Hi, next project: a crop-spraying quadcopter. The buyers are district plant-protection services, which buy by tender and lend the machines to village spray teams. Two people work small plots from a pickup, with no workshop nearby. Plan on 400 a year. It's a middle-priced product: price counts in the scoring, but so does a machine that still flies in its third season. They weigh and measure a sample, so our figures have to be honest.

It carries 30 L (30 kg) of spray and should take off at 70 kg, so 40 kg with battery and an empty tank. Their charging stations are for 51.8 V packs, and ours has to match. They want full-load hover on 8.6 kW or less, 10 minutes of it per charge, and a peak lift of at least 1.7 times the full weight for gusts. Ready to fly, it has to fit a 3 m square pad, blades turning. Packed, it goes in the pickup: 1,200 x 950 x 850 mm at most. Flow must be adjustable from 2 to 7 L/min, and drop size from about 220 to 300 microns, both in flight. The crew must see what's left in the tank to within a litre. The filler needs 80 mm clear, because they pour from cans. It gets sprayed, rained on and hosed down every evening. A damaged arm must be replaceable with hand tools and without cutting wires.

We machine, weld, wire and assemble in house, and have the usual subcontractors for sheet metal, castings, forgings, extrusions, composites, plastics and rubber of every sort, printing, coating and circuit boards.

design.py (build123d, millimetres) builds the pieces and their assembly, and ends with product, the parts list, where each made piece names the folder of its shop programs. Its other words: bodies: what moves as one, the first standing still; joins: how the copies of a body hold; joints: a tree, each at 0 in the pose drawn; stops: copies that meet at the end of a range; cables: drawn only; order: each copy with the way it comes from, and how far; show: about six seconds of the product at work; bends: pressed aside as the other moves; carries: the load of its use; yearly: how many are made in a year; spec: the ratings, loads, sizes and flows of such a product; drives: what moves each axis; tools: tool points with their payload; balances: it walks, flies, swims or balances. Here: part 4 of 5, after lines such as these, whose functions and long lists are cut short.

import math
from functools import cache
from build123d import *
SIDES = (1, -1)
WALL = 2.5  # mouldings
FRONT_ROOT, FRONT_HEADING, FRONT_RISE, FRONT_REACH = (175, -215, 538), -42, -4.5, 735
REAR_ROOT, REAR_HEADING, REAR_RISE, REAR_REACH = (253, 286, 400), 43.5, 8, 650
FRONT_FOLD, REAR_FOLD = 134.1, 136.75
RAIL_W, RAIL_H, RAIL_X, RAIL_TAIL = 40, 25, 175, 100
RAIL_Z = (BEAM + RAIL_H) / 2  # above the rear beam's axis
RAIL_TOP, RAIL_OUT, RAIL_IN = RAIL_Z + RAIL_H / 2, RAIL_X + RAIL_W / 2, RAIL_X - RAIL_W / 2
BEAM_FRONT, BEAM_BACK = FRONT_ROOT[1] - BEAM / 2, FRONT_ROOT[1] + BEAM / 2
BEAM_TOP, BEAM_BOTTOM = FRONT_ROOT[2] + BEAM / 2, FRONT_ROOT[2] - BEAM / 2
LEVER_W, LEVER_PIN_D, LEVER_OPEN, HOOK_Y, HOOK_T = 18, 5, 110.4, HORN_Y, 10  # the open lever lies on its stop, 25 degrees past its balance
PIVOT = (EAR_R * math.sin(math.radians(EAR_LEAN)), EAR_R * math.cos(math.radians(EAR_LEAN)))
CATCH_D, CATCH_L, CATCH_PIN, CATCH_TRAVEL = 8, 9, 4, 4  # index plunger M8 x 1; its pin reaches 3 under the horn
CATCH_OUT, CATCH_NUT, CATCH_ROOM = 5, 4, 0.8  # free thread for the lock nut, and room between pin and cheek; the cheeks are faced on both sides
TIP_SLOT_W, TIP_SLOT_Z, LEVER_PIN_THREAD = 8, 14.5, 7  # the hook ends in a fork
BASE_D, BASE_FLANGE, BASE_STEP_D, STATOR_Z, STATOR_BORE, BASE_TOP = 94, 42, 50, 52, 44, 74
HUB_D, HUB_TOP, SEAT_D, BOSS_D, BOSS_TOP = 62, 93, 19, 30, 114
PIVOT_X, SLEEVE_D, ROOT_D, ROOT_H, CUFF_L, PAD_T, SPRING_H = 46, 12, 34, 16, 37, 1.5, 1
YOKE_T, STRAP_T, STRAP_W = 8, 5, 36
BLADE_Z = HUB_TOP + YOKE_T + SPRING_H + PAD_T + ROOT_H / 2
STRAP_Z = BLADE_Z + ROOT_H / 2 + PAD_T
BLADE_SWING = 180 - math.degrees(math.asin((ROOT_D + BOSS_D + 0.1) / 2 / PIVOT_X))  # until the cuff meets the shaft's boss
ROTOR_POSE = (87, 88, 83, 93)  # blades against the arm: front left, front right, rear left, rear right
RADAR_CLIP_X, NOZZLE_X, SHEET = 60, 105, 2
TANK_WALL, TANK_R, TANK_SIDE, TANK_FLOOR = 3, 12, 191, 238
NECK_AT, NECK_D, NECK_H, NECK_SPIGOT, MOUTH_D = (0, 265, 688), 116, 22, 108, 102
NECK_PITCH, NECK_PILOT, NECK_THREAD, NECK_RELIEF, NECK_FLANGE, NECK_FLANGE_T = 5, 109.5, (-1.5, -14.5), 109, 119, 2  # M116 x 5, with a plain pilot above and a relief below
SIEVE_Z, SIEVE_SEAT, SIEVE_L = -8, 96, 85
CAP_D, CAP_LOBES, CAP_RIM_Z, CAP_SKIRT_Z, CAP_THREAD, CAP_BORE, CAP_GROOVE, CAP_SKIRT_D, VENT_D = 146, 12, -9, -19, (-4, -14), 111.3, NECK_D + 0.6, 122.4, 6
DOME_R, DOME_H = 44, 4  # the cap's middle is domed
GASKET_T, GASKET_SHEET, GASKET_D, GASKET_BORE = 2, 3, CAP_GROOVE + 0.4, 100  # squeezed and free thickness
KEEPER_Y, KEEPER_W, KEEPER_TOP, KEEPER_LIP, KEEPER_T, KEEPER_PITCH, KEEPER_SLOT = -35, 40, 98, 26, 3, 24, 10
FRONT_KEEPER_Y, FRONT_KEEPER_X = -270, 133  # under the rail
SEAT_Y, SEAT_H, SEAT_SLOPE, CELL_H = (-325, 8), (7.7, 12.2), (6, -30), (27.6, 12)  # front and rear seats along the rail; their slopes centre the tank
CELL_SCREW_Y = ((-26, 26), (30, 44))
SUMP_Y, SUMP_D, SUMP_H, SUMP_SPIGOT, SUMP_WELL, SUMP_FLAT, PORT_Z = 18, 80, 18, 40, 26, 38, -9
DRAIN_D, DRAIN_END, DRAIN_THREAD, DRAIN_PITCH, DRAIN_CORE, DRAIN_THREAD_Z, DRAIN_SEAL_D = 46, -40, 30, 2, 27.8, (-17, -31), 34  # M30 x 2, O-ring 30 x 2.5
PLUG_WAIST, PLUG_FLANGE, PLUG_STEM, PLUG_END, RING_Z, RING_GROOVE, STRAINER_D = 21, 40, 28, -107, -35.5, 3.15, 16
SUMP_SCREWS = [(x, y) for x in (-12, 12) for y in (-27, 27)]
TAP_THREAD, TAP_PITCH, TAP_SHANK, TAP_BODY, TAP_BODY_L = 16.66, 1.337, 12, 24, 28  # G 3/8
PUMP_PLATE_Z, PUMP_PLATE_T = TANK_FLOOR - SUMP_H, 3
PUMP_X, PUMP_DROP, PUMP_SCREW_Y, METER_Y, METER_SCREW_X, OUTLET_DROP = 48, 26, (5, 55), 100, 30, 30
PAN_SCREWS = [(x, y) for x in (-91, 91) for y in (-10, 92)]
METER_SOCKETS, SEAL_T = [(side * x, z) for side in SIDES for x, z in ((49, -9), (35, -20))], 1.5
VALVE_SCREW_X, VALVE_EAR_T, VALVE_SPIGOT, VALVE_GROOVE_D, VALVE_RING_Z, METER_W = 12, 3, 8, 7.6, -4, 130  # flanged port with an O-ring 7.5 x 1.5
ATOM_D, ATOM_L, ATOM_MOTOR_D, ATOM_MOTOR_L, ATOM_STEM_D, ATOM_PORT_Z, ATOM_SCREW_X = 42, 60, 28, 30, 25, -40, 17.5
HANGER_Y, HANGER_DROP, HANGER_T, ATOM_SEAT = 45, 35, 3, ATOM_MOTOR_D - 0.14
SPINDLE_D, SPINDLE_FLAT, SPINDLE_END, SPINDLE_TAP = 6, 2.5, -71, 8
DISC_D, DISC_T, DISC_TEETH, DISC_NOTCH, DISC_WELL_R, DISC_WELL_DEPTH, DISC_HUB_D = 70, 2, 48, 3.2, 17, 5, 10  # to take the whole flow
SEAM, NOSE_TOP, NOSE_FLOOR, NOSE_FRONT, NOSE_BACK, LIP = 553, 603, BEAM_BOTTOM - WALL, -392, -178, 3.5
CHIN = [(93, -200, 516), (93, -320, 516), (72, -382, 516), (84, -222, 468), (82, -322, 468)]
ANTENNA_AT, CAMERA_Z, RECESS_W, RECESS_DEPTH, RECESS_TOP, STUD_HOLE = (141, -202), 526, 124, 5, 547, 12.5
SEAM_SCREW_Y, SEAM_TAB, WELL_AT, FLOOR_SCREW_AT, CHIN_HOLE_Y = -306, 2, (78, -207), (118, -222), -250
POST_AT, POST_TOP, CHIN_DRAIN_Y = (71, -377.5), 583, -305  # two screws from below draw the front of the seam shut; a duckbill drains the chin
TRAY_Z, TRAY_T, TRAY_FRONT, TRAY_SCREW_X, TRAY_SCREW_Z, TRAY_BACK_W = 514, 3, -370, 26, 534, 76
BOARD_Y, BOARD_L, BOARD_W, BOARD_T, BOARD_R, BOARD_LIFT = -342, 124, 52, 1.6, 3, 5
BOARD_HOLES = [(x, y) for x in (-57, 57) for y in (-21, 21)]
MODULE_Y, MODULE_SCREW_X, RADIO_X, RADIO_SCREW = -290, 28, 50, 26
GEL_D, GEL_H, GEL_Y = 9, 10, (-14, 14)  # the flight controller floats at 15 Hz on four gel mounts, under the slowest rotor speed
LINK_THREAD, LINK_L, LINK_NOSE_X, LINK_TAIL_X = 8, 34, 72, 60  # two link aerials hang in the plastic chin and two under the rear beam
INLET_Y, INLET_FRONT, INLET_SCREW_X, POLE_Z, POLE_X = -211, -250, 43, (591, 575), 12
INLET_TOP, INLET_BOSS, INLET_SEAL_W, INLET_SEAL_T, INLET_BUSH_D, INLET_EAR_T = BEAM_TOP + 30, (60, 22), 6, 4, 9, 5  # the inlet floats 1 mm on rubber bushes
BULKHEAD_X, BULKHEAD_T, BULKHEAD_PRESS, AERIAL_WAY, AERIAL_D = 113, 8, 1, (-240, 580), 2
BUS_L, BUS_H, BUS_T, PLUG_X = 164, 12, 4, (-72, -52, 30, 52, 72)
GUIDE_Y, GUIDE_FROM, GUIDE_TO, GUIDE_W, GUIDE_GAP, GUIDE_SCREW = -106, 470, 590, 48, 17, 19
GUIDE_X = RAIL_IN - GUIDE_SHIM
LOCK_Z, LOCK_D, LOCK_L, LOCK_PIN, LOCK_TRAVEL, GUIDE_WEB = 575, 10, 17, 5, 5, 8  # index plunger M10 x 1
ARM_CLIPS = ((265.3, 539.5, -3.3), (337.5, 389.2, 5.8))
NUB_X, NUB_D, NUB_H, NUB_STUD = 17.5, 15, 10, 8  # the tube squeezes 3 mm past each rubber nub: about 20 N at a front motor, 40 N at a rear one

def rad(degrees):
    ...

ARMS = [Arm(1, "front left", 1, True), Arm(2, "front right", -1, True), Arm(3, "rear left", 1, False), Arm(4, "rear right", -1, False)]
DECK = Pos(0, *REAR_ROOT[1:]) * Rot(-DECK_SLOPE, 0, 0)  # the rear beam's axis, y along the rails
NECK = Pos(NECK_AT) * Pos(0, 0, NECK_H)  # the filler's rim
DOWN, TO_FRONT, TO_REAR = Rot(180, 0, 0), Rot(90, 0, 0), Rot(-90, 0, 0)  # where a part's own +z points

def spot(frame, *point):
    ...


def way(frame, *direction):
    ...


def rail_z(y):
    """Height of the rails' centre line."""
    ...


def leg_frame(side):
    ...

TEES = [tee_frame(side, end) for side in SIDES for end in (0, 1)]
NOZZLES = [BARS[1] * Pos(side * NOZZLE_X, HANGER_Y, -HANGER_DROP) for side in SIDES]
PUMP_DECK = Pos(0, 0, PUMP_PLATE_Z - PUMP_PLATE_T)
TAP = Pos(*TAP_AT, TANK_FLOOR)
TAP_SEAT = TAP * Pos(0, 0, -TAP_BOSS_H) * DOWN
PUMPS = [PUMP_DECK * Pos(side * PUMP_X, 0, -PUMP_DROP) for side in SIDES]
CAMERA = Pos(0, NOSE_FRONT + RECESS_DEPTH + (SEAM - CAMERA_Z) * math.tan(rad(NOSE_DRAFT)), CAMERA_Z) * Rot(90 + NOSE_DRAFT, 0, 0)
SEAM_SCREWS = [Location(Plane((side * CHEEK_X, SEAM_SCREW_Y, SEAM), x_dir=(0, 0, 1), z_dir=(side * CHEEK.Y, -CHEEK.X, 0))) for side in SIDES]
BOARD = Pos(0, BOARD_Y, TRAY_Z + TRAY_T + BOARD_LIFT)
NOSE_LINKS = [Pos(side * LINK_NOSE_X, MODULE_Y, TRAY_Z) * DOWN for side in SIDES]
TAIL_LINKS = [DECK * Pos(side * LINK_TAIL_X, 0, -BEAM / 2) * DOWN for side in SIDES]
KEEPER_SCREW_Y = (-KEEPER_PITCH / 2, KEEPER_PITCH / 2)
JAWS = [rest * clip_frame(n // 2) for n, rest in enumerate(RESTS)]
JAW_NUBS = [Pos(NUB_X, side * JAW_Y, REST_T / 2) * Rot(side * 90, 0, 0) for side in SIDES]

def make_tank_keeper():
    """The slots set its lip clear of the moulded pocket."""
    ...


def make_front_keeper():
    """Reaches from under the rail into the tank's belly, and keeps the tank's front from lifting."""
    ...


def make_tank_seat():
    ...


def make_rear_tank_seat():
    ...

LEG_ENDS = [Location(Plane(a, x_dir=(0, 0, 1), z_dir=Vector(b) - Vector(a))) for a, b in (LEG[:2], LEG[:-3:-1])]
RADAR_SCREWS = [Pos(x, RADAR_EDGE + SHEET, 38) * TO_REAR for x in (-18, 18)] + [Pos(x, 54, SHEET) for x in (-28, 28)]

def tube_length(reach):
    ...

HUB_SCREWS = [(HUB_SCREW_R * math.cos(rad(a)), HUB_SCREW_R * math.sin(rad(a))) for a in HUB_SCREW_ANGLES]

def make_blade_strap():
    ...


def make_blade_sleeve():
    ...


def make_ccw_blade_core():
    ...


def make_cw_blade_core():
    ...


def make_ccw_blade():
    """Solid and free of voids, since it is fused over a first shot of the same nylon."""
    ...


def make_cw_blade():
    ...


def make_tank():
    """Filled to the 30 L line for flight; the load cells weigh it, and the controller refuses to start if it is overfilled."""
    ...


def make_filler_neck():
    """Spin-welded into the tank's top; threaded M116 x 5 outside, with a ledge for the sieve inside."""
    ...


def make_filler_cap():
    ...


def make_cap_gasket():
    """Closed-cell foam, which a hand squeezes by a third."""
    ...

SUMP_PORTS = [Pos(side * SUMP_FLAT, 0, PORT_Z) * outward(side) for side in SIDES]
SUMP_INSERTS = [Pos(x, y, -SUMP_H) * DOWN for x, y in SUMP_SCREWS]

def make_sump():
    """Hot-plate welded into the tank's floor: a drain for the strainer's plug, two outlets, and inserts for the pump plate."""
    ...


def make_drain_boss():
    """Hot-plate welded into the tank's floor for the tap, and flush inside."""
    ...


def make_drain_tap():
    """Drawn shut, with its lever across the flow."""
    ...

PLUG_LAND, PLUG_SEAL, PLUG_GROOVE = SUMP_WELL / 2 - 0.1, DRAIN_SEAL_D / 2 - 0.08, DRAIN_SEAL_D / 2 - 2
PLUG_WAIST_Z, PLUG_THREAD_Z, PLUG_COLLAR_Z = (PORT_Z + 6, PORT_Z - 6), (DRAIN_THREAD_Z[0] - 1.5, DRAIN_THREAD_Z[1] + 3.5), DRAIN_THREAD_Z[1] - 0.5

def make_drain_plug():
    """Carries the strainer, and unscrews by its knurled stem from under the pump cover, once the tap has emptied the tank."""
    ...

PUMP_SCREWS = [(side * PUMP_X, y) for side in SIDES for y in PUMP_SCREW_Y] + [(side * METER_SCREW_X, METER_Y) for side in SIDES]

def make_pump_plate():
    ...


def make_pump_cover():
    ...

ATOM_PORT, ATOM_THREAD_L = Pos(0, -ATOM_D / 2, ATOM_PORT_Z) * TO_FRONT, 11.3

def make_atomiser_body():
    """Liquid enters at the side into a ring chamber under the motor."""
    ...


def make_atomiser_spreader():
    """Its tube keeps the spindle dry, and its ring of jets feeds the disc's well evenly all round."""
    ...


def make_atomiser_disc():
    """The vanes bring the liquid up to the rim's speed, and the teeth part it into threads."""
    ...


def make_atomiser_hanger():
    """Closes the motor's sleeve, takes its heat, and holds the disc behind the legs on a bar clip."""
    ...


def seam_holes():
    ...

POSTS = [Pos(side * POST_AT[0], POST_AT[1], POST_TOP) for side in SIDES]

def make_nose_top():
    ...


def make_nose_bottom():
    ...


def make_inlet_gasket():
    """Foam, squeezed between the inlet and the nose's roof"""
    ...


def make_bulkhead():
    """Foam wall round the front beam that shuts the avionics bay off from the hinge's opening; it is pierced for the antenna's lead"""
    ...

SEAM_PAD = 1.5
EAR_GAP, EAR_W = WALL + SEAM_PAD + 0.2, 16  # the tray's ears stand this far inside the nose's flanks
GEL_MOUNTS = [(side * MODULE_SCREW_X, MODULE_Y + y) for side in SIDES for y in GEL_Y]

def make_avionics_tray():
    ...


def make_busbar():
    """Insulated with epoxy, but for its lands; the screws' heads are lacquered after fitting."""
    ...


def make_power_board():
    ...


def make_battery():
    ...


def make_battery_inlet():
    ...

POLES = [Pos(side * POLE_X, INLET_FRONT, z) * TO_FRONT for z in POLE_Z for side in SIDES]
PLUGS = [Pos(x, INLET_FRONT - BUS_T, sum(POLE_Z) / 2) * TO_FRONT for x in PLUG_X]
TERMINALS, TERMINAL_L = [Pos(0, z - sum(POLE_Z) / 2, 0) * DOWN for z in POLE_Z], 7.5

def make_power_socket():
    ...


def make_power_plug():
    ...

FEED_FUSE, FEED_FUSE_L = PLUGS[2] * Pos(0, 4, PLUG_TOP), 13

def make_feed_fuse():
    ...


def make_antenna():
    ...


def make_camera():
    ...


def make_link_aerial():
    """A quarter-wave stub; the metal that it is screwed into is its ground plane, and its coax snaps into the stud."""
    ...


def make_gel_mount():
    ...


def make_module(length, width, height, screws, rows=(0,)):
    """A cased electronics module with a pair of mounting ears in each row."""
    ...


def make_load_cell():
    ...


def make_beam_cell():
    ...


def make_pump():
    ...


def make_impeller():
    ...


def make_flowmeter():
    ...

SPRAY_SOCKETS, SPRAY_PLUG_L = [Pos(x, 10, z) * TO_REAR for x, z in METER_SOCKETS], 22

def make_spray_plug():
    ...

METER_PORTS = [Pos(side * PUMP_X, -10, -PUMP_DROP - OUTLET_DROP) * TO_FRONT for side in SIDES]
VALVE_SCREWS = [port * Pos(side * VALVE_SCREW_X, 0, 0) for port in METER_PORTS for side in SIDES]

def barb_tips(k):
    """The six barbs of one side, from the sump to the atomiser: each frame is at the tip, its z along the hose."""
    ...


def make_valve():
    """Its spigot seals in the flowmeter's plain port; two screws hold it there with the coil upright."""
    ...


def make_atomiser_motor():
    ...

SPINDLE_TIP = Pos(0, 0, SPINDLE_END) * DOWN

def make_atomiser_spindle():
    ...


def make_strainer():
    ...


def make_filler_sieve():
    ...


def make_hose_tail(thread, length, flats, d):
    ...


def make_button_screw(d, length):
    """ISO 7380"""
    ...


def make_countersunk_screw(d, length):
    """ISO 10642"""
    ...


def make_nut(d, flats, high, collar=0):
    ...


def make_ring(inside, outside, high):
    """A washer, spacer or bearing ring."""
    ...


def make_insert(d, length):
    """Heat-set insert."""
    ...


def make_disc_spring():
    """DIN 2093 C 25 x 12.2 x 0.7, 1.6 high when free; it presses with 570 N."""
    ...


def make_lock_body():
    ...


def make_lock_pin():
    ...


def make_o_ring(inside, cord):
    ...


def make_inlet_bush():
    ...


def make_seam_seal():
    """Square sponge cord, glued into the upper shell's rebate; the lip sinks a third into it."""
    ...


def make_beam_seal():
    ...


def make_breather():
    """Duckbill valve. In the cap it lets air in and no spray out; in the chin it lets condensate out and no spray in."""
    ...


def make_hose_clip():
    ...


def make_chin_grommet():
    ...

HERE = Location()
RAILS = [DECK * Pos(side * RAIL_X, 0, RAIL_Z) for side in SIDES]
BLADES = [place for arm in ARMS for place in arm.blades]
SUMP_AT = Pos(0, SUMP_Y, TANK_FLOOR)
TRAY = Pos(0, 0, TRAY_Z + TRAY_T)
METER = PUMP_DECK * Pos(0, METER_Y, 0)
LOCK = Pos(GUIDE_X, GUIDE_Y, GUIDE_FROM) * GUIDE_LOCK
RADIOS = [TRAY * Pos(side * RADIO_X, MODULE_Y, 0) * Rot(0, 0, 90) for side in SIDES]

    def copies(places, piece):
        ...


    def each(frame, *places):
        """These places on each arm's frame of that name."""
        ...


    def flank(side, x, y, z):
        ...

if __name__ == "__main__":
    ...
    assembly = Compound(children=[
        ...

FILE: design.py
        *copies(each("rotor", *[Pos(x, y, HUB_TOP + YOKE_T) for x, y in HUB_SCREWS]), make_countersunk_screw(5, 16)),  # Yoke screw
        *copies([blade * Pos(0, 0, -SPRING_H / 2) for blade in BLADES], make_blade_sleeve()),  # Blade sleeve
        *copies([blade * Pos(0, 0, HUB_TOP + YOKE_T - BLADE_Z) for blade in BLADES], make_disc_spring()),  # Blade spring
        *copies([blade * Pos(0, 0, z) for blade in BLADES for z in (-ROOT_H / 2 - PAD_T, ROOT_H / 2)], make_ring(SLEEVE_D, 24, PAD_T)),  # Friction washer
        *copies([place for arm in ARMS if arm.hand > 0 for place in arm.blades], make_ccw_blade_core()),  # CCW blade core
        *copies([place for arm in ARMS if arm.hand < 0 for place in arm.blades], make_cw_blade_core()),  # CW blade core
        *copies([place for arm in ARMS if arm.hand > 0 for place in arm.blades], make_ccw_blade()),  # CCW blade
        *copies([place for arm in ARMS if arm.hand < 0 for place in arm.blades], make_cw_blade()),  # CW blade
        *copies(each("rotor", Pos(0, 0, STRAP_Z)), make_blade_strap()),  # Blade strap
        *copies([blade * Pos(0, 0, STRAP_Z + STRAP_T - BLADE_Z) for blade in BLADES], make_ring(8.4, 24, 2)),  # Blade washer
        *copies([blade * Pos(0, 0, STRAP_Z + STRAP_T + 2 - BLADE_Z) for blade in BLADES], make_button_screw(8, 35)),  # Blade bolt
        # tank and spray system
        HERE * make_tank(),  # Tank-1
        NECK * make_filler_neck(),  # Filler neck-1
        NECK * Pos(0, 0, SIEVE_Z) * make_filler_sieve(),  # Filler sieve-1
        NECK * make_filler_cap(),  # Filler cap-1
        NECK * Pos(0, 0, GASKET_T - GASKET_SHEET) * make_cap_gasket(),  # Cap gasket-1
        NECK * Pos(0, 0, GASKET_T + WALL + DOME_H) * make_breather(),  # Breather-1
        *copies([rail * Pos(0, SEAT_Y[0], RAIL_H / 2) for rail in RAILS], make_load_cell()),  # Load cell
        *copies([rail * Pos(0, SEAT_Y[0] + y, RAIL_H / 2 + 4) for rail in RAILS for y in CELL_SCREW_Y[0]], make_button_screw(4, 8)),  # Cell screw
        *copies([rail * Pos(0, SEAT_Y[0], RAIL_H / 2 + CELL_H[0]) for rail in RAILS], make_tank_seat()),  # Tank seat
        *copies([rail * Pos(0, SEAT_Y[1], RAIL_H / 2) for rail in RAILS], make_beam_cell()),  # Rear load cell
        *copies([rail * Pos(0, SEAT_Y[1] + y, RAIL_H / 2 + CELL_H[1]) for rail in RAILS for y in CELL_SCREW_Y[1]], make_button_screw(4, 16)),  # Rear cell screw
        *copies([rail * Pos(0, SEAT_Y[1], RAIL_H / 2 + CELL_H[1]) for rail in RAILS], make_rear_tank_seat()),  # Rear tank seat
        *copies([DECK * Rot(0, 0, 90 - 90 * side) * Pos(RAIL_OUT + KEEPER_T, side * KEEPER_Y, KEEPER_TOP + KEEPER_T) * Rot(0, 90, 0) * DOWN for side in SIDES], make_tank_keeper()),  # Tank keeper
        *copies([DECK * flank(side, RAIL_OUT + KEEPER_T, KEEPER_Y + y, RAIL_Z) for side in SIDES for y in KEEPER_SCREW_Y], make_button_screw(4, 8)),  # Keeper screw
        *copies([rail * Pos(0, FRONT_KEEPER_Y, -RAIL_H / 2 - KEEPER_T) * Rot(0, 0, 90 - 90 * side) for side, rail in zip(SIDES, RAILS)], make_front_keeper()),  # Front keeper
        *copies([rail * Pos(0, FRONT_KEEPER_Y + y, -RAIL_H / 2 - KEEPER_T) * DOWN for rail in RAILS for y in KEEPER_SCREW_Y], make_button_screw(4, 8)),  # Front keeper screw
        SUMP_AT * make_sump(),  # Sump-1
        TAP * make_drain_boss(),  # Drain boss-1
        TAP_SEAT * make_ring(TAP_THREAD, TAP_BODY, SEAL_T),  # Tap seal-1
        TAP_SEAT * Pos(0, 0, SEAL_T) * make_drain_tap(),  # Drain tap-1
        *copies([SUMP_AT * place for place in SUMP_INSERTS], make_insert(4, 8)),  # Sump insert
        SUMP_AT * make_drain_plug(),  # Drain plug-1
        SUMP_AT * Pos(0, 0, RING_Z) * make_o_ring(2 * PLUG_GROOVE, 2.5),  # Drain seal-1
        SUMP_AT * make_strainer(),  # Strainer-1
        *copies([SUMP_AT * port for port in SUMP_PORTS], make_ring(10, 16, SEAL_T)),  # Tail seal
        *copies([SUMP_AT * port * Pos(0, 0, SEAL_T) for port in SUMP_PORTS], make_hose_tail(10, 20, 14, 7)),  # Sump tail
        PUMP_DECK * make_pump_plate(),  # Pump plate-1
        *copies([PUMP_DECK * Pos(x, SUMP_Y + y, 0) * DOWN for x, y in SUMP_SCREWS], make_button_screw(4, 10)),  # Sump screw
        *copies(PUMPS, make_pump()),  # Pump
        *copies(PUMPS, make_impeller()),  # Impeller
        METER * make_flowmeter(),  # Flowmeter-1
        *copies([METER * port for port in METER_PORTS], make_valve()),  # Valve
        *copies([METER * port * Pos(0, 0, VALVE_RING_Z) for port in METER_PORTS], make_o_ring(VALVE_GROOVE_D, 1.5)),  # Valve seal
        *copies([METER * place * Pos(0, 0, VALVE_EAR_T) for place in VALVE_SCREWS], make_button_screw(3, 8)),  # Valve screw
        *copies([METER * socket for socket in SPRAY_SOCKETS], make_spray_plug()),  # Spray plug
        *copies([Pos(x, y, PUMP_PLATE_Z) for x, y in PUMP_SCREWS], make_button_screw(4, 10)),  # Pump screw
        PUMP_DECK * make_pump_cover(),  # Pump cover-1
        *copies([PUMP_DECK * Pos(x, y, -3) * DOWN for x, y in PAN_SCREWS], make_button_screw(3, 6)),  # Pan screw
        *copies(NOZZLES, make_atomiser_hanger()),  # Atomiser hanger
        *copies(NOZZLES, make_atomiser_body()),  # Atomiser body
        *copies(NOZZLES, make_atomiser_spreader()),  # Atomiser spreader
        *copies(NOZZLES, make_atomiser_motor()),  # Atomiser motor
        *copies(NOZZLES, make_atomiser_spindle()),  # Atomiser spindle
        *copies(NOZZLES, make_atomiser_disc()),  # Atomiser disc
        *copies([nozzle * SPINDLE_TIP * Pos(0, 0, DISC_T) for nozzle in NOZZLES], make_button_screw(3, 8)),  # Disc screw
        *copies([nozzle * ATOM_PORT for nozzle in NOZZLES], make_hose_tail(8, 10, 11, 7)),  # Atomiser tail
        *copies([tip * Pos(0, 0, -10) for k in (0, 1) for tip in barb_tips(k)], make_hose_clip()),  # Hose clip
        *copies([nozzle * Pos(side * ATOM_SCREW_X, 0, HANGER_T) for nozzle in NOZZLES for side in SIDES], make_button_screw(3, 10)),  # Hanger screw
        # nose, power and avionics
        HERE * make_nose_top(),  # Nose top-1
        HERE * make_nose_bottom(),  # Nose bottom-1
        *copies([Pos(side * WELL_AT[0], WELL_AT[1], BEAM_TOP + WALL) for side in SIDES], make_button_screw(4, 8)),  # Top screw
        *copies([Pos(side * FLOOR_SCREW_AT[0], FLOOR_SCREW_AT[1], NOSE_FLOOR) * DOWN for side in SIDES], make_button_screw(4, 8)),  # Floor screw
        *copies(seam_holes(), make_button_screw(3, 10)),  # Seam screw
        *copies([place * Pos(0, 0, -EAR_GAP) for place in SEAM_SCREWS], make_ring(3.2, 5.5, SEAM_PAD)),  # Seam spacer
        *copies([place * DOWN for place in POSTS], make_insert(3, 6)),  # Nose insert
        *copies([place * Pos(0, 0, -WALL) * DOWN for place in POSTS], make_button_screw(3, 8)),  # Front screw
        Pos(0, CHIN_DRAIN_Y, CHIN[-1][2] + WALL) * make_breather(),  # Chin drain-1
        Pos(0, CHIN_HOLE_Y, CHIN[-1][2]) * DOWN * make_chin_grommet(),  # Chin grommet-1
        *copies([Pos(x, 0, 0) * Location(Plane.YZ) for x in (BULKHEAD_X, -BULKHEAD_X - BULKHEAD_T)], make_bulkhead()),  # Bulkhead
        HERE * make_seam_seal(),  # Seam seal-1
        Pos(0, BEAM_BACK, BEAM_TOP) * make_beam_seal(),  # Beam seal-1
        Pos(0, 0, INLET_TOP) * make_inlet_gasket(),  # Inlet gasket-1
        *copies([Pos(side * ANTENNA_AT[0], ANTENNA_AT[1], NOSE_TOP) for side in SIDES], make_antenna()),  # Antenna
        CAMERA * make_camera(),  # Camera-1
        *copies([Pos(side * ANTENNA_AT[0], ANTENNA_AT[1], NOSE_TOP - WALL) * DOWN for side in SIDES] + [CAMERA * Pos(0, 0, -WALL) * DOWN], make_nut(12, 18, 6)),  # Panel nut
        HERE * make_avionics_tray(),  # Avionics tray-1
        *copies([Pos(side * TRAY_SCREW_X, BEAM_FRONT - TRAY_T, TRAY_SCREW_Z) * TO_FRONT for side in SIDES], make_button_screw(4, 8)),  # Tray screw
        *copies([BOARD * Pos(x, y, -BOARD_LIFT) for x, y in BOARD_HOLES], make_ring(3.2, 6, BOARD_LIFT)),  # Board spacer
        BOARD * make_power_board(),  # Power board-1
        *copies([BOARD * Pos(x, y, BOARD_T) for x, y in BOARD_HOLES], make_button_screw(3, 10)),  # Board screw
        *copies([TRAY * Pos(x, y, 0) for x, y in GEL_MOUNTS], make_gel_mount()),  # Gel mount
        TRAY * Pos(0, MODULE_Y, GEL_H) * make_module(46, 42, 22, MODULE_SCREW_X, GEL_Y),  # Flight controller-1
        *copies(NOSE_LINKS + TAIL_LINKS, make_link_aerial()),  # Link aerial
        RADIOS[0] * make_module(44, 26, 14, RADIO_SCREW),  # Radio-1
        RADIOS[1] * make_module(44, 26, 14, RADIO_SCREW),  # Satellite receiver-1
        *copies([TRAY * Pos(x, y, GEL_H + 2) for x, y in GEL_MOUNTS] + [radio * Pos(side * RADIO_SCREW, 0, 2) for radio in RADIOS for side in SIDES], make_button_screw(3, 5)),  # Module screw
        HERE * make_battery_inlet(),  # Battery inlet-1
        *copies([Pos(side * INLET_SCREW_X, INLET_Y, BEAM_TOP) for side in SIDES], make_inlet_bush()),  # Inlet bush
        *copies([Pos(side * INLET_SCREW_X, INLET_Y, BEAM_TOP + INLET_EAR_T + 1.5) for side in SIDES], make_button_screw(4, 12)),  # Inlet screw
        *copies([Pos(0, INLET_FRONT, z) * TO_FRONT for z in POLE_Z], make_busbar()),  # Busbar
        *copies([pole * Pos(0, 0, BUS_T) for pole in POLES], make_button_screw(4, 12)),  # Pole screw
        *copies(PLUGS, make_power_socket()),  # Power socket
        *copies([plug * place * Pos(0, 0, BUS_T) for plug in PLUGS for place in TERMINALS], make_button_screw(4, 10)),  # Socket screw
        *copies(PLUGS, make_power_plug()),  # Power plug
        FEED_FUSE * make_feed_fuse(),  # Feed fuse-1
        HERE * make_battery(),  # Battery-1
        LOCK * make_lock_body(),  # Battery lock-1
        LOCK * make_lock_pin(),  # Lock pin-1
    ])


# ================================================================ product
def point(vector):
    return [round(v, 4) for v in vector]


def names(piece, count, first=1):
    return [f"{piece}-{k}" for k in range(first, first + count)]


def on_arm(arm, piece, count=1):
    return names(piece, count, (arm.number - 1) * count + 1)


def tube_of(arm):
    return f"Front arm tube-{arm.number}" if arm.front else f"Rear arm tube-{arm.number - 2}"


def blades_of(arm, piece="blade"):
    return names(f"{'CCW' if arm.hand > 0 else 'CW'} {piece}", 2, 1 if arm.front else 3)


def made(name, material, finish, **more):
    return {name: {"folder": name.lower().replace(" ", "_"), "material": material, "finish": finish, **more}}


def bought(name, what, finish=None, material=None, grams=None, **more):
    return {name: {"bought": what, **{k: v for k, v in (("finish", finish), ("material", material), ("grams", grams)) if v}, **more}}


def thread(frame, d, pitch, length, male=False):
    return {"male": male, "d": d, "pitch": pitch, "from": point(frame.position), "to": point(spot(frame, 0, 0, -length))}


ALU, SHEET_ALU, BLACK, NYLON, STEEL = "aluminium 6061-T6", "aluminium 5052-H32", "#19191b anodised aluminium", "PA6-GF30", "stainless steel"
GRAPHITE, GREY, WHITE = "#1d1d1f plastic", "#8b8c8e plastic", "#f1f1f1 plastic"
# Everything shakes and is wetted with chemicals: screws are A4 stainless; in tapped metal they carry a locking patch, and nuts a nylon ring.
PATCHED = {"ISO7380 M3x5": ["Module screw", "Cover screw"], "ISO7380 M3x6": ["Pan screw"], "ISO7380 M3x8": ["Post screw", "Valve screw", "Disc screw", "Front screw"],
           "ISO7380 M3x10": ["Guard screw", "Board screw", "Seam screw"],
           "ISO7380 M4x8": ["Radar screw", "Cell screw", "Keeper screw", "Front keeper screw", "Top screw", "Floor screw", "Tray screw"],
           "ISO7380 M4x10": ["Pump screw", "Collar screw", "Sump screw", "Socket screw"], "ISO7380 M4x12": ["Clip screw", "Pole screw", "Inlet screw", "Guide screw"],
           "ISO7380 M4x16": ["Controller screw", "Rear cell screw", "Atomiser screw"],
           "ISO4762 M4x16": ["Clamp screw"], "ISO4762 M4x20": ["Rest screw"], "ISO4762 M4x25": ["Rear rest screw"], "ISO4762 M5x12": ["Motor screw"], "ISO4762 M6x14": ["Fork screw"],
           "ISO10642 M5x16": ["Yoke screw"], "ISO4026 M6x12": ["Stop screw"], "ISO4035 M8x1": ["Catch nut"]}
PLAIN = {"ISO7380 M3x10": ["Hanger screw"], "ISO7380 M4x12": ["Pad screw", "Buffer screw"], "ISO7380 M4x20": ["Jaw screw"], "ISO7380 M5x40": ["Leg bolt"],
         "TAPPING 3.5x19": ["Tee screw"], "ISO7089 M4": ["Rest washer"], "ISO10511 M4": ["Lever nut"], "ISO7040 M5": ["Leg nut"], "ISO7040 M8": ["Pin nut"], "ISO4035 M12": ["Panel nut"]}
SCREWS = {**{f"{size} stainless with locking patch": users for size, users in PATCHED.items()}, **{f"{size} stainless": users for size, users in PLAIN.items()}}
BEARING, PUMP = "deep groove ball bearing 6002-2RS C3, 15 x 32 x 9", "brushless pump motor with CAN driver and impeller head, 4 L/min at 1.2 bar, 14S 42 to 60 V 60 W"
ATOM_MOTOR, INDEX = "sealed brushless motor 2830 with CAN driver, 8,000 rpm, 6 mm shaft with a flat, tapped M3, 14S 42 to 60 V 70 W", "index plunger M10x1, pin 5, travel 5, no rest position, stainless"
CATCH = "index plunger M8x1 for a lock nut, bevelled pin 4 that can't turn, travel 4, no rest position, stainless"
MOTOR = "frameless outrunner motor 126 x 20, 36 slots, 42 poles, 70 KV, 52 V 2500 W, 6000 W briefly"

pieces = {}

for entry in [
    *[made(name, ALU, "black powder coat") for name in ("Front beam", "Rear beam", "Left rail", "Right rail", "Gusset", "End plate", "Front lug", "Rear lug", "Leg", "Front crossbar", "Rear crossbar")],
    *[made(name, ALU, BLACK) for name in ("Hinge fork", "Arm socket", "Latch collar", "Motor mount", "Controller clamp", "Bar clip", "Battery guide", "Motor base", "Bell cap")],
    made("Bearing spacer", ALU, "aluminium"),
    made("Guide shim", SHEET_ALU, "aluminium"),
    made("Controller cover", "aluminium A380", "black powder coat"),
    *[made(name, "aluminium 7075-T6", BLACK) for name in ("Blade yoke", "Blade strap")],
    *[made(name, SHEET_ALU, BLACK) for name in ("Controller plate", "Tank keeper", "Front keeper", "Radar bracket", "Pump plate", "Atomiser hanger", "Avionics tray")],
    *[made(name, NYLON, GRAPHITE) for name in ("CCW blade", "CW blade", "CCW blade core", "CW blade core", "Motor guard", "Tee cap", "Tee seat")],
    *[made(name, "acetal (POM)", GRAPHITE) for name in ("Front arm rest", "Rear arm rest", "Arm clip", "Atomiser body", "Atomiser spreader", "Atomiser disc", "Leg plug")],
    made("Drain plug", "acetal (POM)", GRAPHITE, threads=[thread(Pos(0, 0, PLUG_THREAD_Z[0]), DRAIN_THREAD, DRAIN_PITCH, PLUG_THREAD_Z[0] - PLUG_THREAD_Z[1], True)]),
    *[made(name, "rubber EPDM", "black rubber") for name in ("Foot", "Tank seat", "Rear tank seat", "Arm pad")],
    *[made(name, "foam", "black rubber") for name in ("Cap gasket", "Inlet gasket", "Bulkhead")],  # closed-cell EPDM
    *[made(name, "ASA", GREY) for name in ("Nose top", "Nose bottom", "Pump cover")],
    made("Latch lever", "aluminium 7075-T6", "#c4202a anodised aluminium"),
    made("Motor shaft", "stainless steel 420", STEEL),
    made("Blade sleeve", "stainless steel 303", STEEL),
    made("Rotor ring", "mild steel S235", "black paint"),
    made("Busbar", "copper", "orange powder coat"),
    made("Power board", "FR4", "green"),
    made("Filler cap", "PP", GRAPHITE, threads=[thread(Pos(0, 0, CAP_THREAD[0]), NECK_D, NECK_PITCH, CAP_THREAD[0] - CAP_THREAD[1])]),
    made("Tank", "HDPE", WHITE),
    made("Drain boss", "HDPE", WHITE),
    made("Filler neck", "HDPE", WHITE, threads=[thread(Pos(0, 0, NECK_THREAD[0]), NECK_D, NECK_PITCH, NECK_THREAD[0] - NECK_THREAD[1], True)]),
    made("Sump", "HDPE", WHITE, threads=[thread(Pos(0, 0, DRAIN_THREAD_Z[0]), DRAIN_THREAD, DRAIN_PITCH, DRAIN_THREAD_Z[0] - DRAIN_THREAD_Z[1])]),
    *[bought(name, size, "blackened stainless steel") for size, users in SCREWS.items() for name in users],
    bought("Blade bolt", "ISO7380 M8x35 stainless with locking patch", STEEL),
    bought("Blade washer", "large washer ISO7093 M8, 24 x 2, stainless", STEEL, STEEL, 6.2),
    bought("Friction washer", "composite thrust washer 12 x 24 x 1.5", "blackened steel", "steel strip with sintered bronze and PTFE lining", 3.7),
    bought("Blade spring", "disc spring DIN 2093 C, 25 x 12.2 x 0.7, 600 N, stainless", STEEL, "stainless spring steel", 2.05, flexible=True),
    bought("Pin washer", "ISO7089 M10", STEEL),
    bought("Lever pin", "low-head shoulder screw 5 x 28, M4, stainless", STEEL, STEEL, 6.3, threads=[thread(Location(), 4, 0.7, LEVER_PIN_THREAD, True)]),
    bought("Hinge pin", "shoulder screw 10 x 80, M8, ISO 7379, 12.9, zinc flake", "zinc steel", "alloy steel 42CrMo4", 64, threads=[thread(Location(), 8, 1.25, 13, True)]),
    bought("Hinge bush", "flanged composite bush 10 x 12 x 12, flange 18", "tin-plated steel", "mild steel strip with sintered bronze and PTFE lining", 4.2),
    bought("Safety catch", CATCH, STEEL, STEEL, 5.8, threads=[thread(Pos(0, 0, CATCH_OUT), CATCH_D, 1, CATCH_OUT + CATCH_L, True)]),
    bought("Catch pin", CATCH, "#1c3644 plastic", "hardened stainless steel pin with a PA6 knob", 3),
    bought("Motor dowel", "dowel pin ISO 2338 4 m6 x 20, stainless", STEEL, STEEL, 2),
    bought("Fork dowel", "dowel pin ISO 2338 5 m6 x 16, stainless", STEEL, STEEL, 2.5),
    *[bought(name, f"carbon fibre tube 50 x 46 x {tube_length(reach)}, with a clear glass ply outside that insulates it from the fittings, cut and drilled to order", "#202022 plastic", "carbon fibre epoxy", round(0.47 * tube_length(reach)))
      for name, reach in (("Front arm tube", FRONT_REACH), ("Rear arm tube", REAR_REACH))],
    bought("Bearing outer ring", BEARING, "steel", "bearing steel 100Cr6", 21),
    bought("Bearing inner ring", BEARING, "steel", "bearing steel 100Cr6", 9),
    bought("Circlip", "shaft circlip DIN 471 15 x 1, groove 14.3 x 1.1, stainless", STEEL, "stainless spring steel", 0.7, flexible=True),
    bought("Stator", MOTOR, "copper", "electrical steel and copper", 850),
    bought("Magnet ring", MOTOR, "nickel", "neodymium", 165),
    bought("Speed controller", "fully potted field-oriented speed controller, IP67, 14S 61 V 80 A, 200 A briefly, isolated PWM input and speed output, moulded-in supply and signal leads, sealed phase socket",
           "black plastic", "FR4, aluminium and potting resin", 160),
    bought("Phase plug", "keyed latching motor plug, 3 poles, 60 V 80 A, 200 A briefly, IP67, with a seal on each lead", "black plastic", "brass in nylon, silicone seals", 14),
    bought("Battery", "smart lithium battery 14S 51.8 V 30 Ah 300 A, 600 A briefly, with fuse, protection, thermistor, electronic switch, CAN and handle", "#262628 plastic", "lithium cells in a PC-ABS case", 11500),
    bought("Battery lock", INDEX, STEEL, STEEL, 10, threads=[thread(Location(), LOCK_D, 1, LOCK_L, True)]),
    bought("Lock pin", INDEX, "black plastic", "stainless steel pin with a PA6 knob", 10),
    bought("Battery inlet", "blade connector for a smart battery, 2 poles and a data tongue, 60 V 300 A, 600 A briefly", "black plastic", "PA6-GF30 V0 and silvered copper", 190, threads=[thread(pole, 4, 0.7, 11) for pole in POLES]),
    bought("Inlet bush", "flanged rubber bush with a steel sleeve, 4.2 x 9 x 5", "black rubber", "rubber EPDM", 1.1),
    bought("Feed fuse", "inline fuse 10 A 125 V, sleeved", "black plastic", "ceramic and copper", 0.8),
    bought("Spray plug", "keyed circular plug M8, 4 poles, 60 V 4 A, IP67", "black plastic", "TPU and brass", 3, threads=[thread(Location(), 8, 1, 6, True)]),
    bought("Power socket", "keyed bolt-on power socket for busbars, 2 poles, 60 V 120 A, M4 tapped terminals", "yellow plastic", "brass in nylon", 13,
           threads=[thread(place, 4, 0.7, TERMINAL_L) for place in TERMINALS]),
    bought("Power plug", "keyed power plug, 2 poles, 60 V 120 A, snap-in crimp contacts", "yellow plastic", "brass in nylon", 14),
    bought("Flight controller", "potted flight controller module with gyroscopes and barometer, two CAN, four PWM, 5 V 3 W, 12 V back-up input", "#3a3d42 plastic", "aluminium", 70),
    bought("Gel mount", "silicone gel vibration mount 9 x 10, M3 stud and tapped hole, 0.15 N/mm", "blue plastic", "silicone gel and brass", 1.5,
           threads=[thread(Location(), 3, 0.5, 4, True), thread(Pos(0, 0, GEL_H), 3, 0.5, 4)]),
    bought("Radio", "potted control and video radio module, 2.4 GHz, diversity on four MMCX aerial sockets, 12 V 5 W", "#3a3d42 plastic", "aluminium", 35),
    bought("Link aerial", "stub aerial 2.4 GHz, IP67, sealed M8x1 stud with an MMCX socket", "black plastic", "TPU and brass", 5, threads=[thread(Location(), LINK_THREAD, 1, 5, True)]),
    bought("Satellite receiver", "potted RTK satellite receiver module for two antennas, 12 V 2 W", "#3a3d42 plastic", "aluminium", 30),
    bought("Antenna", "helical GNSS antenna with M12 stud", GREY, "ASA", 35, threads=[thread(Location(), 12, 1.75, 12, True)]),
    bought("Camera", "live-view camera with LED lamp, M12 stud, 12 V 8 W", "black plastic", "PC and glass", 70, threads=[thread(Location(), 12, 1.75, 12, True)]),
    bought("Obstacle radar", "obstacle radar 77 GHz, CAN, 12 V 2 W", GREY, "PBT", 70, threads=[thread(place * Pos(0, 0, -SHEET), 4, 0.7, 9) for place in RADAR_SCREWS[:2]]),
    bought("Terrain radar", "terrain radar 24 GHz, CAN, 12 V 2 W", GRAPHITE, "PBT", 120, threads=[thread(place * Pos(0, 0, -SHEET), 4, 0.7, 9) for place in RADAR_SCREWS[2:]]),
    bought("Load cell", "sealed load cell 50 kg with amplifier, CAN, 12 V 0.3 W", BLACK, "aluminium", 75),
    bought("Rear load cell", "sealed beam load cell 50 kg with amplifier, 62 x 24 x 12, CAN, 12 V 0.3 W", BLACK, "aluminium", 45),
    bought("Pump", PUMP, GRAPHITE, "PP and steel", 260, threads=[thread(Pos(0, y, PUMP_DROP), 4, 0.7, 9) for y in PUMP_SCREW_Y]),
    bought("Impeller", PUMP, GRAPHITE, "PP and ferrite", 70),
    bought("Flowmeter", "electromagnetic flowmeter, two channels, 0.3 to 6 L/min each, two valve outputs, CAN, 24 to 60 V", GRAPHITE, "PP", 150,
           threads=[thread(Pos(side * METER_SCREW_X, 0, 0), 4, 0.7, 9) for side in SIDES] + [thread(place, 3, 0.5, 7) for place in VALVE_SCREWS] + [thread(socket, 8, 1, 7) for socket in SPRAY_SOCKETS]),
    bought("Valve", "solenoid valve, two ways, normally shut, flanged 10 mm spigot to hose 6 mm, FKM seat, current-regulated coil, 24 to 60 V 3 W", GRAPHITE, "PP and steel", 40),
    bought("Valve seal", "O-ring 7.5 x 1.5, FKM", "black rubber", "rubber FKM", 0.1),
    bought("Atomiser motor", ATOM_MOTOR, "blackened steel", "steel and copper", 55),
    bought("Atomiser spindle", ATOM_MOTOR, STEEL, STEEL, 30, threads=[thread(SPINDLE_TIP, 3, 0.5, SPINDLE_TAP)]),
    bought("Strainer", "push-in suction strainer 24 x 45, spigot 16, 50 mesh", "blue plastic", "PP", 4),
    bought("Filler sieve", "basket sieve for a 102 mm mouth, 85 deep, 20 mesh", "blue plastic", "PP", 22),
    bought("Drain seal", "O-ring 30 x 2.5, FKM", "black rubber", "rubber FKM", 0.9),
    bought("Tap seal", "flat sealing washer for G 3/8, 24 x 1.5, FKM", "black rubber", "rubber FKM", 0.6),
    bought("Drain tap", "sprayer ball valve, G 3/8 male to hose 12 mm, FKM seals, lever that locks shut", GRAPHITE, "PP", 20, threads=[thread(Location(), TAP_THREAD, TAP_PITCH, TAP_SHANK, True)]),
    bought("Sump insert", "INSERT M4x8"),
    bought("Nose insert", "INSERT M3x6"),
    bought("Tail seal", "bonded seal M10, 10 x 16 x 1.5, stainless with an FKM lip", STEEL, "stainless steel and rubber FKM", 1.1),
    bought("Sump tail", "hose barb fitting M10x1.5, shank 20 long, hose 6 mm, stainless", STEEL, STEEL, 18, threads=[thread(Location(), 10, 1.5, 20, True)]),
    bought("Atomiser tail", "hose barb fitting M8x1, shank coated with sealant, hose 6 mm, stainless", "blackened steel", STEEL, 8.5, threads=[thread(Location(), 8, 1, 10, True)]),
    bought("Hose clip", "ear clamp for a 9 mm hose, 7 wide, stainless", STEEL, STEEL, 1.6),
    *[bought(name, "snap-in duckbill valve for a 6 mm hole, FKM", "black rubber", "rubber FKM", 0.4, flexible=True) for name in ("Breather", "Chin drain")],
    bought("Arm buffer", "rubber foot 16 x 10, screw hole M4", "black rubber", "rubber", 1.6),
    bought("Jaw nub", "solid rubber stop 15 x 10 with a stainless stud M4 x 8, 55 Shore A", "black rubber", "rubber EPDM", 4, threads=[thread(Location(), 4, 0.7, NUB_STUD, True)]),
    bought("Pad buffer", "rubber foot 16 x 7, screw hole M4", "black rubber", "rubber", 1.2),
    bought("Seam seal", "silicone sponge cord 2 x 2, cut to length", "black rubber", "silicone foam", 0.8),
    bought("Beam seal", "self-adhesive EPDM foam tape 10 x 6, cut to length", "black rubber", "foam", 2),
    bought("Lead bush", "slit nylon snap bushing for a 22 mm hole, bore 19", "black plastic", "PA6", 1.2, flexible=True),
    bought("Beam liner", "nylon edge sleeve 20 x 16 x 4", "black plastic", "PA6", 0.45),
    bought("Rail liner", "nylon edge sleeve 25 x 21 x 7", "black plastic", "PA6", 1.1),
    bought("Fork liner", "nylon conduit end sleeve 30 x 26 x 12", "black plastic", "PA6", 2.2),
    bought("Tube liner", "nylon conduit end sleeve 46 x 42 x 12", "black plastic", "PA6", 3.5),
    bought("Seam spacer", "self-adhesive nylon washer 3.2 x 5.5 x 1.5", "white plastic", "PA6", 0.03),
    bought("Board spacer", "nylon spacer sleeve 3.2 x 6 x 5", "white plastic", "PA6", 0.14),
    bought("Rail plug", "ribbed tube plug for a 40 x 25 box section", GRAPHITE, "LDPE", 6),
    bought("Beam grommet", "multi-cable membrane grommet for a 30 mm hole, 4 mm panel, IP66, tight on nine leads of 2.5 to 5.5 mm", "black rubber", "rubber EPDM", 5, flexible=True),
    bought("Chin grommet", "rubber grommet for a 20 mm hole, 2.5 mm panel, tight on two 3 mm leads", "black rubber", "rubber", 2.5, flexible=True),
    bought("Rail grommet", "rubber grommet for a 12 mm hole, 12 x 8, 4 mm panel", "black rubber", "rubber", 1.3, flexible=True),
    bought("Tail grommet", "rubber grommet for a 12 mm hole, 12 x 8, 3 mm panel", "black rubber", "rubber", 1.2, flexible=True),
]:
    pieces.update(entry)

bodies = {"frame": ["Front beam-1"], "cap": ["Filler cap-1", "Cap gasket-1", "Breather-1"], "battery": ["Battery-1"], "lock pin": ["Lock pin-1"],
          "drain plug": ["Drain plug-1", "Drain seal-1", "Strainer-1"]}
joints = [{"name": "cap", "type": "screw", "on": "frame", "moves": "cap", "at": point(NECK.position), "axis": point(way(NECK, 0, 0, 1)), "pitch": NECK_PITCH, "range": [0, 800], "comes_out": True},
          {"name": "drain", "type": "screw", "on": "frame", "moves": "drain plug", "at": [0, SUMP_Y, TANK_FLOOR], "axis": [0, 0, -1], "pitch": DRAIN_PITCH, "range": [0, 2340], "comes_out": True},
          {"name": "battery", "type": "slide", "on": "frame", "moves": "battery", "at": [0, GUIDE_Y, GUIDE_TO], "axis": [0, 0, 1], "range": [0, 300], "comes_out": True,
           "after": {"battery lock": LOCK_TRAVEL}, "holds_by": ["Lock pin-1", "Battery-1"]},
          {"name": "battery lock", "type": "slide", "on": "frame", "moves": "lock pin", "at": [GUIDE_X, GUIDE_Y, LOCK_Z], "axis": [1, 0, 0], "range": [0, LOCK_TRAVEL]}]
stops = [{"joint": "battery", "at": 0, "between": ["Battery-1", "Battery guide-1"]}, {"joint": "drain", "at": 0, "between": ["Drain plug-1", "Sump-1"]}]
drives, bends = [], []
joins = [["Front beam-1", rail, "weld"] for rail in ("Left rail-1", "Right rail-1")] + [["Rear beam-1", rail, "weld"] for rail in ("Left rail-1", "Right rail-1")]
joins += [["Filler neck-1", "Tank-1", "weld"], ["Sump-1", "Tank-1", "weld"], ["Drain boss-1", "Tank-1", "weld"], ["Strainer-1", "Drain plug-1", "press"], ["Cap gasket-1", "Filler cap-1", "press"], ["Chin grommet-1", "Nose bottom-1", "snap"],
          ["Breather-1", "Filler cap-1", "snap"], ["Chin drain-1", "Nose bottom-1", "snap"], ["Filler sieve-1", "Filler neck-1", "rests"], ["Feed fuse-1", "Power plug-3", "solder"]]
joins += [["Seam seal-1", "Nose top-1", "glue"], ["Beam seal-1", "Front beam-1", "glue"], ["Inlet gasket-1", "Battery inlet-1", "glue"]]
joins += [[insert, "Sump-1", "press"] for insert in names("Sump insert", 4)] + [[insert, "Nose top-1", "press"] for insert in names("Nose insert", 2)]
joins += [[f"Power plug-{k}", f"Power socket-{k}", "press"] for k in range(1, 6)]  # sprung contacts hold the plugs, which pull out by hand

for k, (side, rail) in enumerate((("left", "Left rail-1"), ("right", "Right rail-1")), 1):
    joins += [[f"Front lug-{k}", "Front beam-1", "weld"], [f"Rear lug-{k}", rail, "weld"], [f"Rail plug-{k}", rail, "press"], [f"Beam grommet-{k}", "Front beam-1", "snap"],
              [f"Tail grommet-{k}", "Rear beam-1", "snap"], [f"Seam spacer-{k}", "Avionics tray-1", "glue"],
              [f"Tank seat-{k}", f"Load cell-{k}", "glue"], [f"Rear tank seat-{k}", f"Rear load cell-{k}", "glue"], ["Tank-1", f"Tank seat-{k}", "rests"], ["Tank-1", f"Rear tank seat-{k}", "rests"],
              [f"Bulkhead-{k}", "Front beam-1", "glue"], [f"Inlet bush-{k}", "Battery inlet-1", "press"],
              [f"Bar clip-{k}", "Front crossbar-1", "clamp"], [f"Bar clip-{k + 2}", "Rear crossbar-1", "clamp"], [f"Atomiser spreader-{k}", f"Atomiser body-{k}", "press"],
              [f"Atomiser motor-{k}", f"Atomiser body-{k}", "press"]]
    joins += [[f"Rail grommet-{k}", rail, "snap"], [f"Rail grommet-{k + 2}", rail, "snap"], [f"Beam liner-{k}", "Front beam-1", "glue"], [f"Rail liner-{k}", rail, "glue"]]
    joins += [[gusset, member, "weld"] for gusset in names("Gusset", 2, 2 * k - 1) for member in (rail, "Front beam-1")]
    barbs = [f"Sump tail-{k}", f"Pump-{k}", f"Pump-{k}", f"Valve-{k}", "Flowmeter-1", f"Atomiser tail-{k}"]
    joins += [[clip, owner, "crimp"] for clip, owner in zip(names("Hose clip", 6, 6 * k - 5), barbs)]  # through the hose's wall
    for n, bar in ((2 * k - 1, "Front crossbar-1"), (2 * k, "Rear crossbar-1")):
        joins += [[f"Foot-{n}", f"Leg-{k}", "press"]]
        joins += [[f"{half}-{n}", held, "clamp"] for half in ("Tee cap", "Tee seat") for held in (f"Leg-{k}", bar)]
    bodies[f"{side} impeller"], bodies[f"{side} disc"] = [f"Impeller-{k}"], [f"Atomiser spindle-{k}", f"Atomiser disc-{k}", f"Disc screw-{k}"]
    joints += [{"name": f"{side} pump", "type": "hinge", "on": "frame", "moves": f"{side} impeller", "at": point(PUMPS[k - 1].position), "axis": [0, 1, 0]},
               {"name": f"{side} atomiser", "type": "hinge", "on": "frame", "moves": f"{side} disc", "at": point(NOZZLES[k - 1].position), "axis": [0, 0, 1]}]
    drives += [{"joint": f"{side} pump", "by": [f"Pump-{k}", f"Impeller-{k}"], "rated": 0.05, "peak": 0.1, "speed": 60000},
               {"joint": f"{side} atomiser", "by": [f"Atomiser motor-{k}", f"Atomiser spindle-{k}"], "rated": 0.07, "peak": 0.2, "speed": 48000}]


def stowed(arm):
    """The joint values at which an arm may fold: latch open, both blades laid back along the tube, and a rear hub turned so that they clear the lever."""
    pose = ROTOR_POSE[arm.number - 1]
    hub, splay = (pose, (8, 8)) if arm.front else (115, (2, 0))
    return {f"{arm.name} latch": LEVER_OPEN, f"{arm.name} rotor": arm.side * (hub - pose),
            **{f"{arm.name} blade {n + 1}": (arm.side * (splay[n] - hub) - 180 * n) % 360 - 180 for n in (0, 1)}}


for arm in ARMS:
    k, name, tube, up = arm.number, arm.name, tube_of(arm), point(way(arm.motor, 0, 0, 1))
    fold = FRONT_FOLD if arm.front else REAR_FOLD
    bodies[f"{name} arm"] = [tube] + [copy for piece, count in (
        ("Arm socket", 1), ("Hinge bush", 2), ("Latch collar", 1), ("Collar screw", 1), ("Lever pin", 1), ("Lever nut", 1), ("Motor mount", 1), ("Controller clamp", 2), ("Clamp screw", 5),
        ("Controller plate", 1), ("Speed controller", 1), ("Phase plug", 1), ("Controller screw", 4), ("Controller cover", 1), ("Cover screw", 4), ("Motor guard", 1), ("Guard screw", 2),
        ("Post screw", 2), ("Tube liner", 1), ("Lead bush", 1), ("Motor base", 1), ("Motor dowel", 2), ("Motor screw", 4), ("Stator", 1), ("Bearing outer ring", 2)) for copy in on_arm(arm, piece, count)]
    bodies[f"{name} lever"], bodies[f"{name} catch pin"] = [f"Latch lever-{k}", f"Safety catch-{k}", f"Catch nut-{k}"], [f"Catch pin-{k}"]
    bodies[f"{name} bell"] = [copy for piece, count in (
        ("Motor shaft", 1), ("Bearing inner ring", 2), ("Bearing spacer", 1), ("Circlip", 1), ("Bell cap", 1), ("Rotor ring", 1), ("Magnet ring", 1), ("Blade yoke", 1), ("Yoke screw", 4),
        ("Blade sleeve", 2), ("Blade spring", 2), ("Friction washer", 4), ("Blade strap", 1), ("Blade washer", 2), ("Blade bolt", 2)) for copy in on_arm(arm, piece, count)]
    joints += [
        {"name": f"{name} fold", "type": "hinge", "on": "frame", "moves": f"{name} arm", "at": point(arm.pin.position), "axis": point(way(arm.pin, 0, 0, arm.hand)), "range": [0, fold],
         "after": stowed(arm), "holds_by": [f"Latch lever-{k}", f"Hinge fork-{k}"]},
        {"name": f"{name} latch", "type": "hinge", "on": f"{name} arm", "moves": f"{name} lever", "at": point(spot(arm.latch, 0, *PIVOT)), "axis": point(way(arm.latch, -1, 0, 0)),
         "range": [0, LEVER_OPEN], "after": {f"{name} catch": CATCH_TRAVEL}, "holds_by": [f"Catch pin-{k}", f"Hinge fork-{k}"]},
        {"name": f"{name} catch", "type": "slide", "on": f"{name} lever", "moves": f"{name} catch pin", "at": point(arm.catch.position), "axis": point(way(arm.catch, 0, 0, 1)), "range": [0, CATCH_TRAVEL]},
        {"name": f"{name} rotor", "type": "hinge", "on": f"{name} arm", "moves": f"{name} bell", "at": point(spot(arm.motor, 0, 0, STATOR_Z)), "axis": up}]
    bends += [[nub, tube] for nub in on_arm(arm, "Jaw nub", 2)]
    # 0.136 N m an ampere; a rotor lifts 180 N at 1,780 rpm and 10.4 N m, and 350 N at 2,500 rpm and 20.5 N m; the controllers cap it at 2,300 rpm, against flutter
    drives.append({"joint": f"{name} rotor", "by": [f"Stator-{k}", f"Magnet ring-{k}"], "rated": 11, "peak": 21, "speed": 13800})
    stops += [{"joint": f"{name} fold", "at": 0, "between": [f"Arm socket-{k}", f"Stop screw-{k}"]},
              {"joint": f"{name} fold", "at": fold, "between": [tube, f"Pad buffer-{k}" if arm.front else f"Arm buffer-{k - 2}"]},
              {"joint": f"{name} latch", "at": 0, "between": [f"Latch lever-{k}", f"Hinge fork-{k}"]},
              {"joint": f"{name} latch", "at": LEVER_OPEN, "between": [f"Latch lever-{k}", f"Latch collar-{k}"]}]
    for n, (blade, core, place) in enumerate(zip(blades_of(arm), blades_of(arm, "blade core"), arm.blades), 1):
        swing = (-round(BLADE_SWING, 1), round(BLADE_SWING, 1))
        bodies[f"{name} blade {n}"] = [blade, core]
        joins.append([blade, core, "overmould"])
        joints.append({"name": f"{name} blade {n}", "type": "hinge", "on": f"{name} bell", "moves": f"{name} blade {n}", "at": point(place.position), "axis": up, "range": list(swing),
                       "holds_by": [on_arm(arm, "Friction washer", 4)[2 * n - 1], blade]})
        stops += [{"joint": f"{name} blade {n}", "at": end, "between": [blade, f"Motor shaft-{k}"]} for end in swing]
    joins += [[f"End plate-{k}", "Front beam-1" if arm.front else "Rear beam-1", "weld"], [tube, f"Arm socket-{k}", "glue"], [f"Latch collar-{k}", f"Arm socket-{k}", "glue"],
              [f"Stator-{k}", f"Motor base-{k}", "glue"], [f"Magnet ring-{k}", f"Rotor ring-{k}", "glue"],
              [f"Bell cap-{k}", f"Rotor ring-{k}", "glue"], [f"Motor shaft-{k}", f"Bell cap-{k}", "press"], [f"Circlip-{k}", f"Motor shaft-{k}", "snap"],
              [f"Fork liner-{k}", f"Hinge fork-{k}", "glue"], [f"Tube liner-{k}", tube, "glue"], [f"Lead bush-{k}", f"Controller plate-{k}", "snap"],
              [f"Phase plug-{k}", f"Speed controller-{k}", "press"]]
    joins += [[clamp, tube, "clamp"] for clamp in [f"Motor mount-{k}", *on_arm(arm, "Controller clamp", 2)]]
    joins += [[copy, f"{seat}-{k}", "press"] for piece, seat in (("Hinge bush", "Arm socket"), ("Bearing outer ring", "Motor base"), ("Bearing inner ring", "Motor shaft"),
                                                               ("Motor dowel", "Motor mount"), ("Fork dowel", "End plate")) for copy in on_arm(arm, piece, 2)]


# ---- Order of assembly
def put(copies, direction=None, travel=40, **more):
    step = {"put": [copies] if isinstance(copies, str) else list(copies), **more}
    return step if direction is None else {**step, "from": point(direction), "travel": travel}


def group(name, steps, direction, travel):
    return [{"group": name, "steps": steps}, put("@" + name, direction, travel)]


def hose_clips(*barbs):
    return [put(f"Hose clip-{6 * k + n + 1}", way(barb_tips(k)[n], 0, 0, 1), 20) for k in (0, 1) for n in barbs]


UP, UNDER, AHEAD, ASTERN = (0, 0, 1), (0, 0, -1), (0, -1, 0), (0, 1, 0)
DECK_UP = way(DECK, 0, 0, 1)
order = [put("Rear beam-1"), put(["Left rail-1", "Right rail-1"], DECK_UP), put("Front beam-1", AHEAD), put(names("Gusset", 4), UP)]
order += [put(f"End plate-{arm.number}", way(arm.root, 1, 0, 0)) for arm in ARMS] + [put(names("Front lug", 2) + names("Rear lug", 2), UNDER)]
for k, arm in enumerate(ARMS[:2], 1):  # the liners go in after welding, through the end plate and the rail's open tail
    inside = spot(arm.root, -18, 0, 0) - Vector(arm.side * RAIL_X, BEAM_BACK - 5, rail_z(BEAM_BACK))
    order += [put(f"Beam liner-{k}", path=[[0, -5, 0], point(inside), point(way(arm.root, 1, 0, 0) * 60)]),
              put(f"Rail liner-{k}", path=[point(DECK_UP * 10), point(way(DECK, 0, 1, 0) * 140)])]
order += [put(names("Rail plug", 2), way(DECK, 0, 1, 0)), put(names("Beam grommet", 2), AHEAD), put(names("Tail grommet", 2), -DECK_UP), put(names("Rail grommet", 4), DECK_UP)]
order += [put(names("Load cell", 2) + names("Rear load cell", 2), DECK_UP), put(names("Cell screw", 4) + names("Rear cell screw", 4), DECK_UP), put(names("Tank seat", 2) + names("Rear tank seat", 2), DECK_UP)]
for k, side in enumerate(SIDES, 1):
    out, jaws = (side, 0, 0), [(side * math.cos(rad(slope)), 0, math.sin(rad(slope))) for x, z, slope in ARM_CLIPS]
    order += [put(f"Guide shim-{k}", (-side, 0, 0)), put(f"Battery guide-{k}", (-side, 0, 0)), put(names("Guide screw", 2, 2 * k - 1), (-side, 0, 0)),
              put([f"Front arm rest-{k}", f"Rear arm rest-{k}"], out),
              put(names("Rest washer", 2, 2 * k - 1) + names("Rest washer", 2, 2 * k + 3), out), put(names("Rest screw", 2, 2 * k - 1) + names("Rear rest screw", 2, 2 * k - 1), out)]
    for n, jaw, buffer in zip((k, k + 2), jaws, (("Arm pad", "Pad buffer", "Pad screw"), ("Arm buffer", "Buffer screw"))):
        order += [put(f"Arm clip-{n}", jaw), put(names("Jaw screw", 2, 2 * n - 1), jaw, 80), *[put(f"{piece}-{k}", jaw, 80) for piece in buffer]]
        order += [put(nub, way(JAWS[n - 1] * place, 0, 0, 1), 12) for nub, place in zip(names("Jaw nub", 2, 2 * n - 1), JAW_NUBS)]
order += [put("Avionics tray-1", AHEAD), put(names("Tray screw", 2), AHEAD), put(names("Link aerial", 2), UNDER), put(names("Link aerial", 2, 3), -DECK_UP), put(names("Gel mount", 4), UP),
          put(["Flight controller-1", "Radio-1", "Satellite receiver-1"], UP), put(names("Module screw", 8), UP),
          put(names("Board spacer", 4), UP), put("Power board-1", UP), put(names("Board screw", 4), UP),
          *group("inlet", [put("Battery inlet-1"), put(names("Inlet bush", 2), UP), put("Inlet gasket-1", UP)], UP, 40), put(names("Inlet screw", 2), UP)]
order += [put(f"Seam spacer-{k}", way(place, 0, 0, 1), 20) for k, place in enumerate(SEAM_SCREWS, 1)]
order += group("busbars", [put(names("Busbar", 2)), put(names("Power socket", 5), AHEAD), put(names("Socket screw", 10), ASTERN)], AHEAD, 40) + [put(names("Pole screw", 4), AHEAD)]
order += [put(names("Bulkhead", 2), UP, 80), put("Beam seal-1", ASTERN)]
order += group("lower nose", [put("Nose bottom-1"), put("Chin grommet-1", UNDER), put("Chin drain-1", UP), put("Camera-1", way(CAMERA, 0, 0, 1)), put("Panel nut-3", way(CAMERA, 0, 0, -1))], UNDER, 120)
order += [put(names("Floor screw", 2), UNDER)]
for k, side in enumerate(SIDES, 1):
    out = way(leg_frame(side), 0, 0, side)
    order += group(f"leg {k}", [put(f"Leg-{k}"), *[put(f"Leg plug-{2 * k - 1 + n}", way(leg_frame(side) * end, 0, 0, -1), 60) for n, end in enumerate(LEG_ENDS)],
                                *[put(foot, along=f"Leg-{k}") for foot in names("Foot", 2, 2 * k - 1)]], out, 200)
    order += [put(names("Leg bolt", 4, 4 * k - 3), out, 50), put(names("Leg nut", 4, 4 * k - 3), -out, 20)]
for arm in ARMS:
    order += [put(on_arm(arm, "Fork dowel", 2), way(arm.root, 1, 0, 0)), put(f"Hinge fork-{arm.number}", way(arm.root, 1, 0, 0)),
              put(on_arm(arm, "Fork screw", 4) + on_arm(arm, "Stop screw") + on_arm(arm, "Fork liner"), way(arm.root, 1, 0, 0), 100)]
order += [put(half, way(TEES[end], 0, 0, -1), 25) for end in (0, 1) for half in (f"Tee seat-{end + 1}", f"Tee cap-{end + 3}")]
for end, bar in enumerate(("Front crossbar-1", "Rear crossbar-1")):
    steps = [put(bar), *[put(f"Bar clip-{2 * end + k}", (side, 0, 0), 150) for k, side in enumerate(SIDES, 1)]]
    order += group(f"crossbar {end + 1}", steps, way(TEES[end], 0, 0, 1), 40)
order += [put(half, way(TEES[end], 0, 0, 1), 25) for end in (0, 1) for half in (f"Tee cap-{end + 1}", f"Tee seat-{end + 3}")]
order += [put(names("Tee screw", 3, 3 * n - 2), way(tee, 0, 0, 1), 25) for n, tee in enumerate(TEES, 1)]
order += group("radars", [put("Radar bracket-1"), put("Obstacle radar-1", AHEAD), put(names("Radar screw", 2), ASTERN, 20), put("Terrain radar-1", UNDER), put(names("Radar screw", 2, 3), UP, 20)], UP, 50)
order += [put(names("Clip screw", 2), path=[[0, 0, 30], [0, -150, 0]])]
for k in (1, 2):
    order += group(f"atomiser {k}", [put(f"Atomiser body-{k}"), put(f"Atomiser spreader-{k}", UNDER), put([f"Atomiser motor-{k}", f"Atomiser spindle-{k}"], UP, 80),
                                     put(f"Atomiser disc-{k}", UNDER), put(f"Disc screw-{k}", UNDER), put(f"Atomiser tail-{k}", AHEAD),
                                     put(f"Atomiser hanger-{k}", UP), put(names("Hanger screw", 2, 2 * k - 1), UP)], UNDER, 40)
order += [put(names("Atomiser screw", 2), AHEAD, 20)]
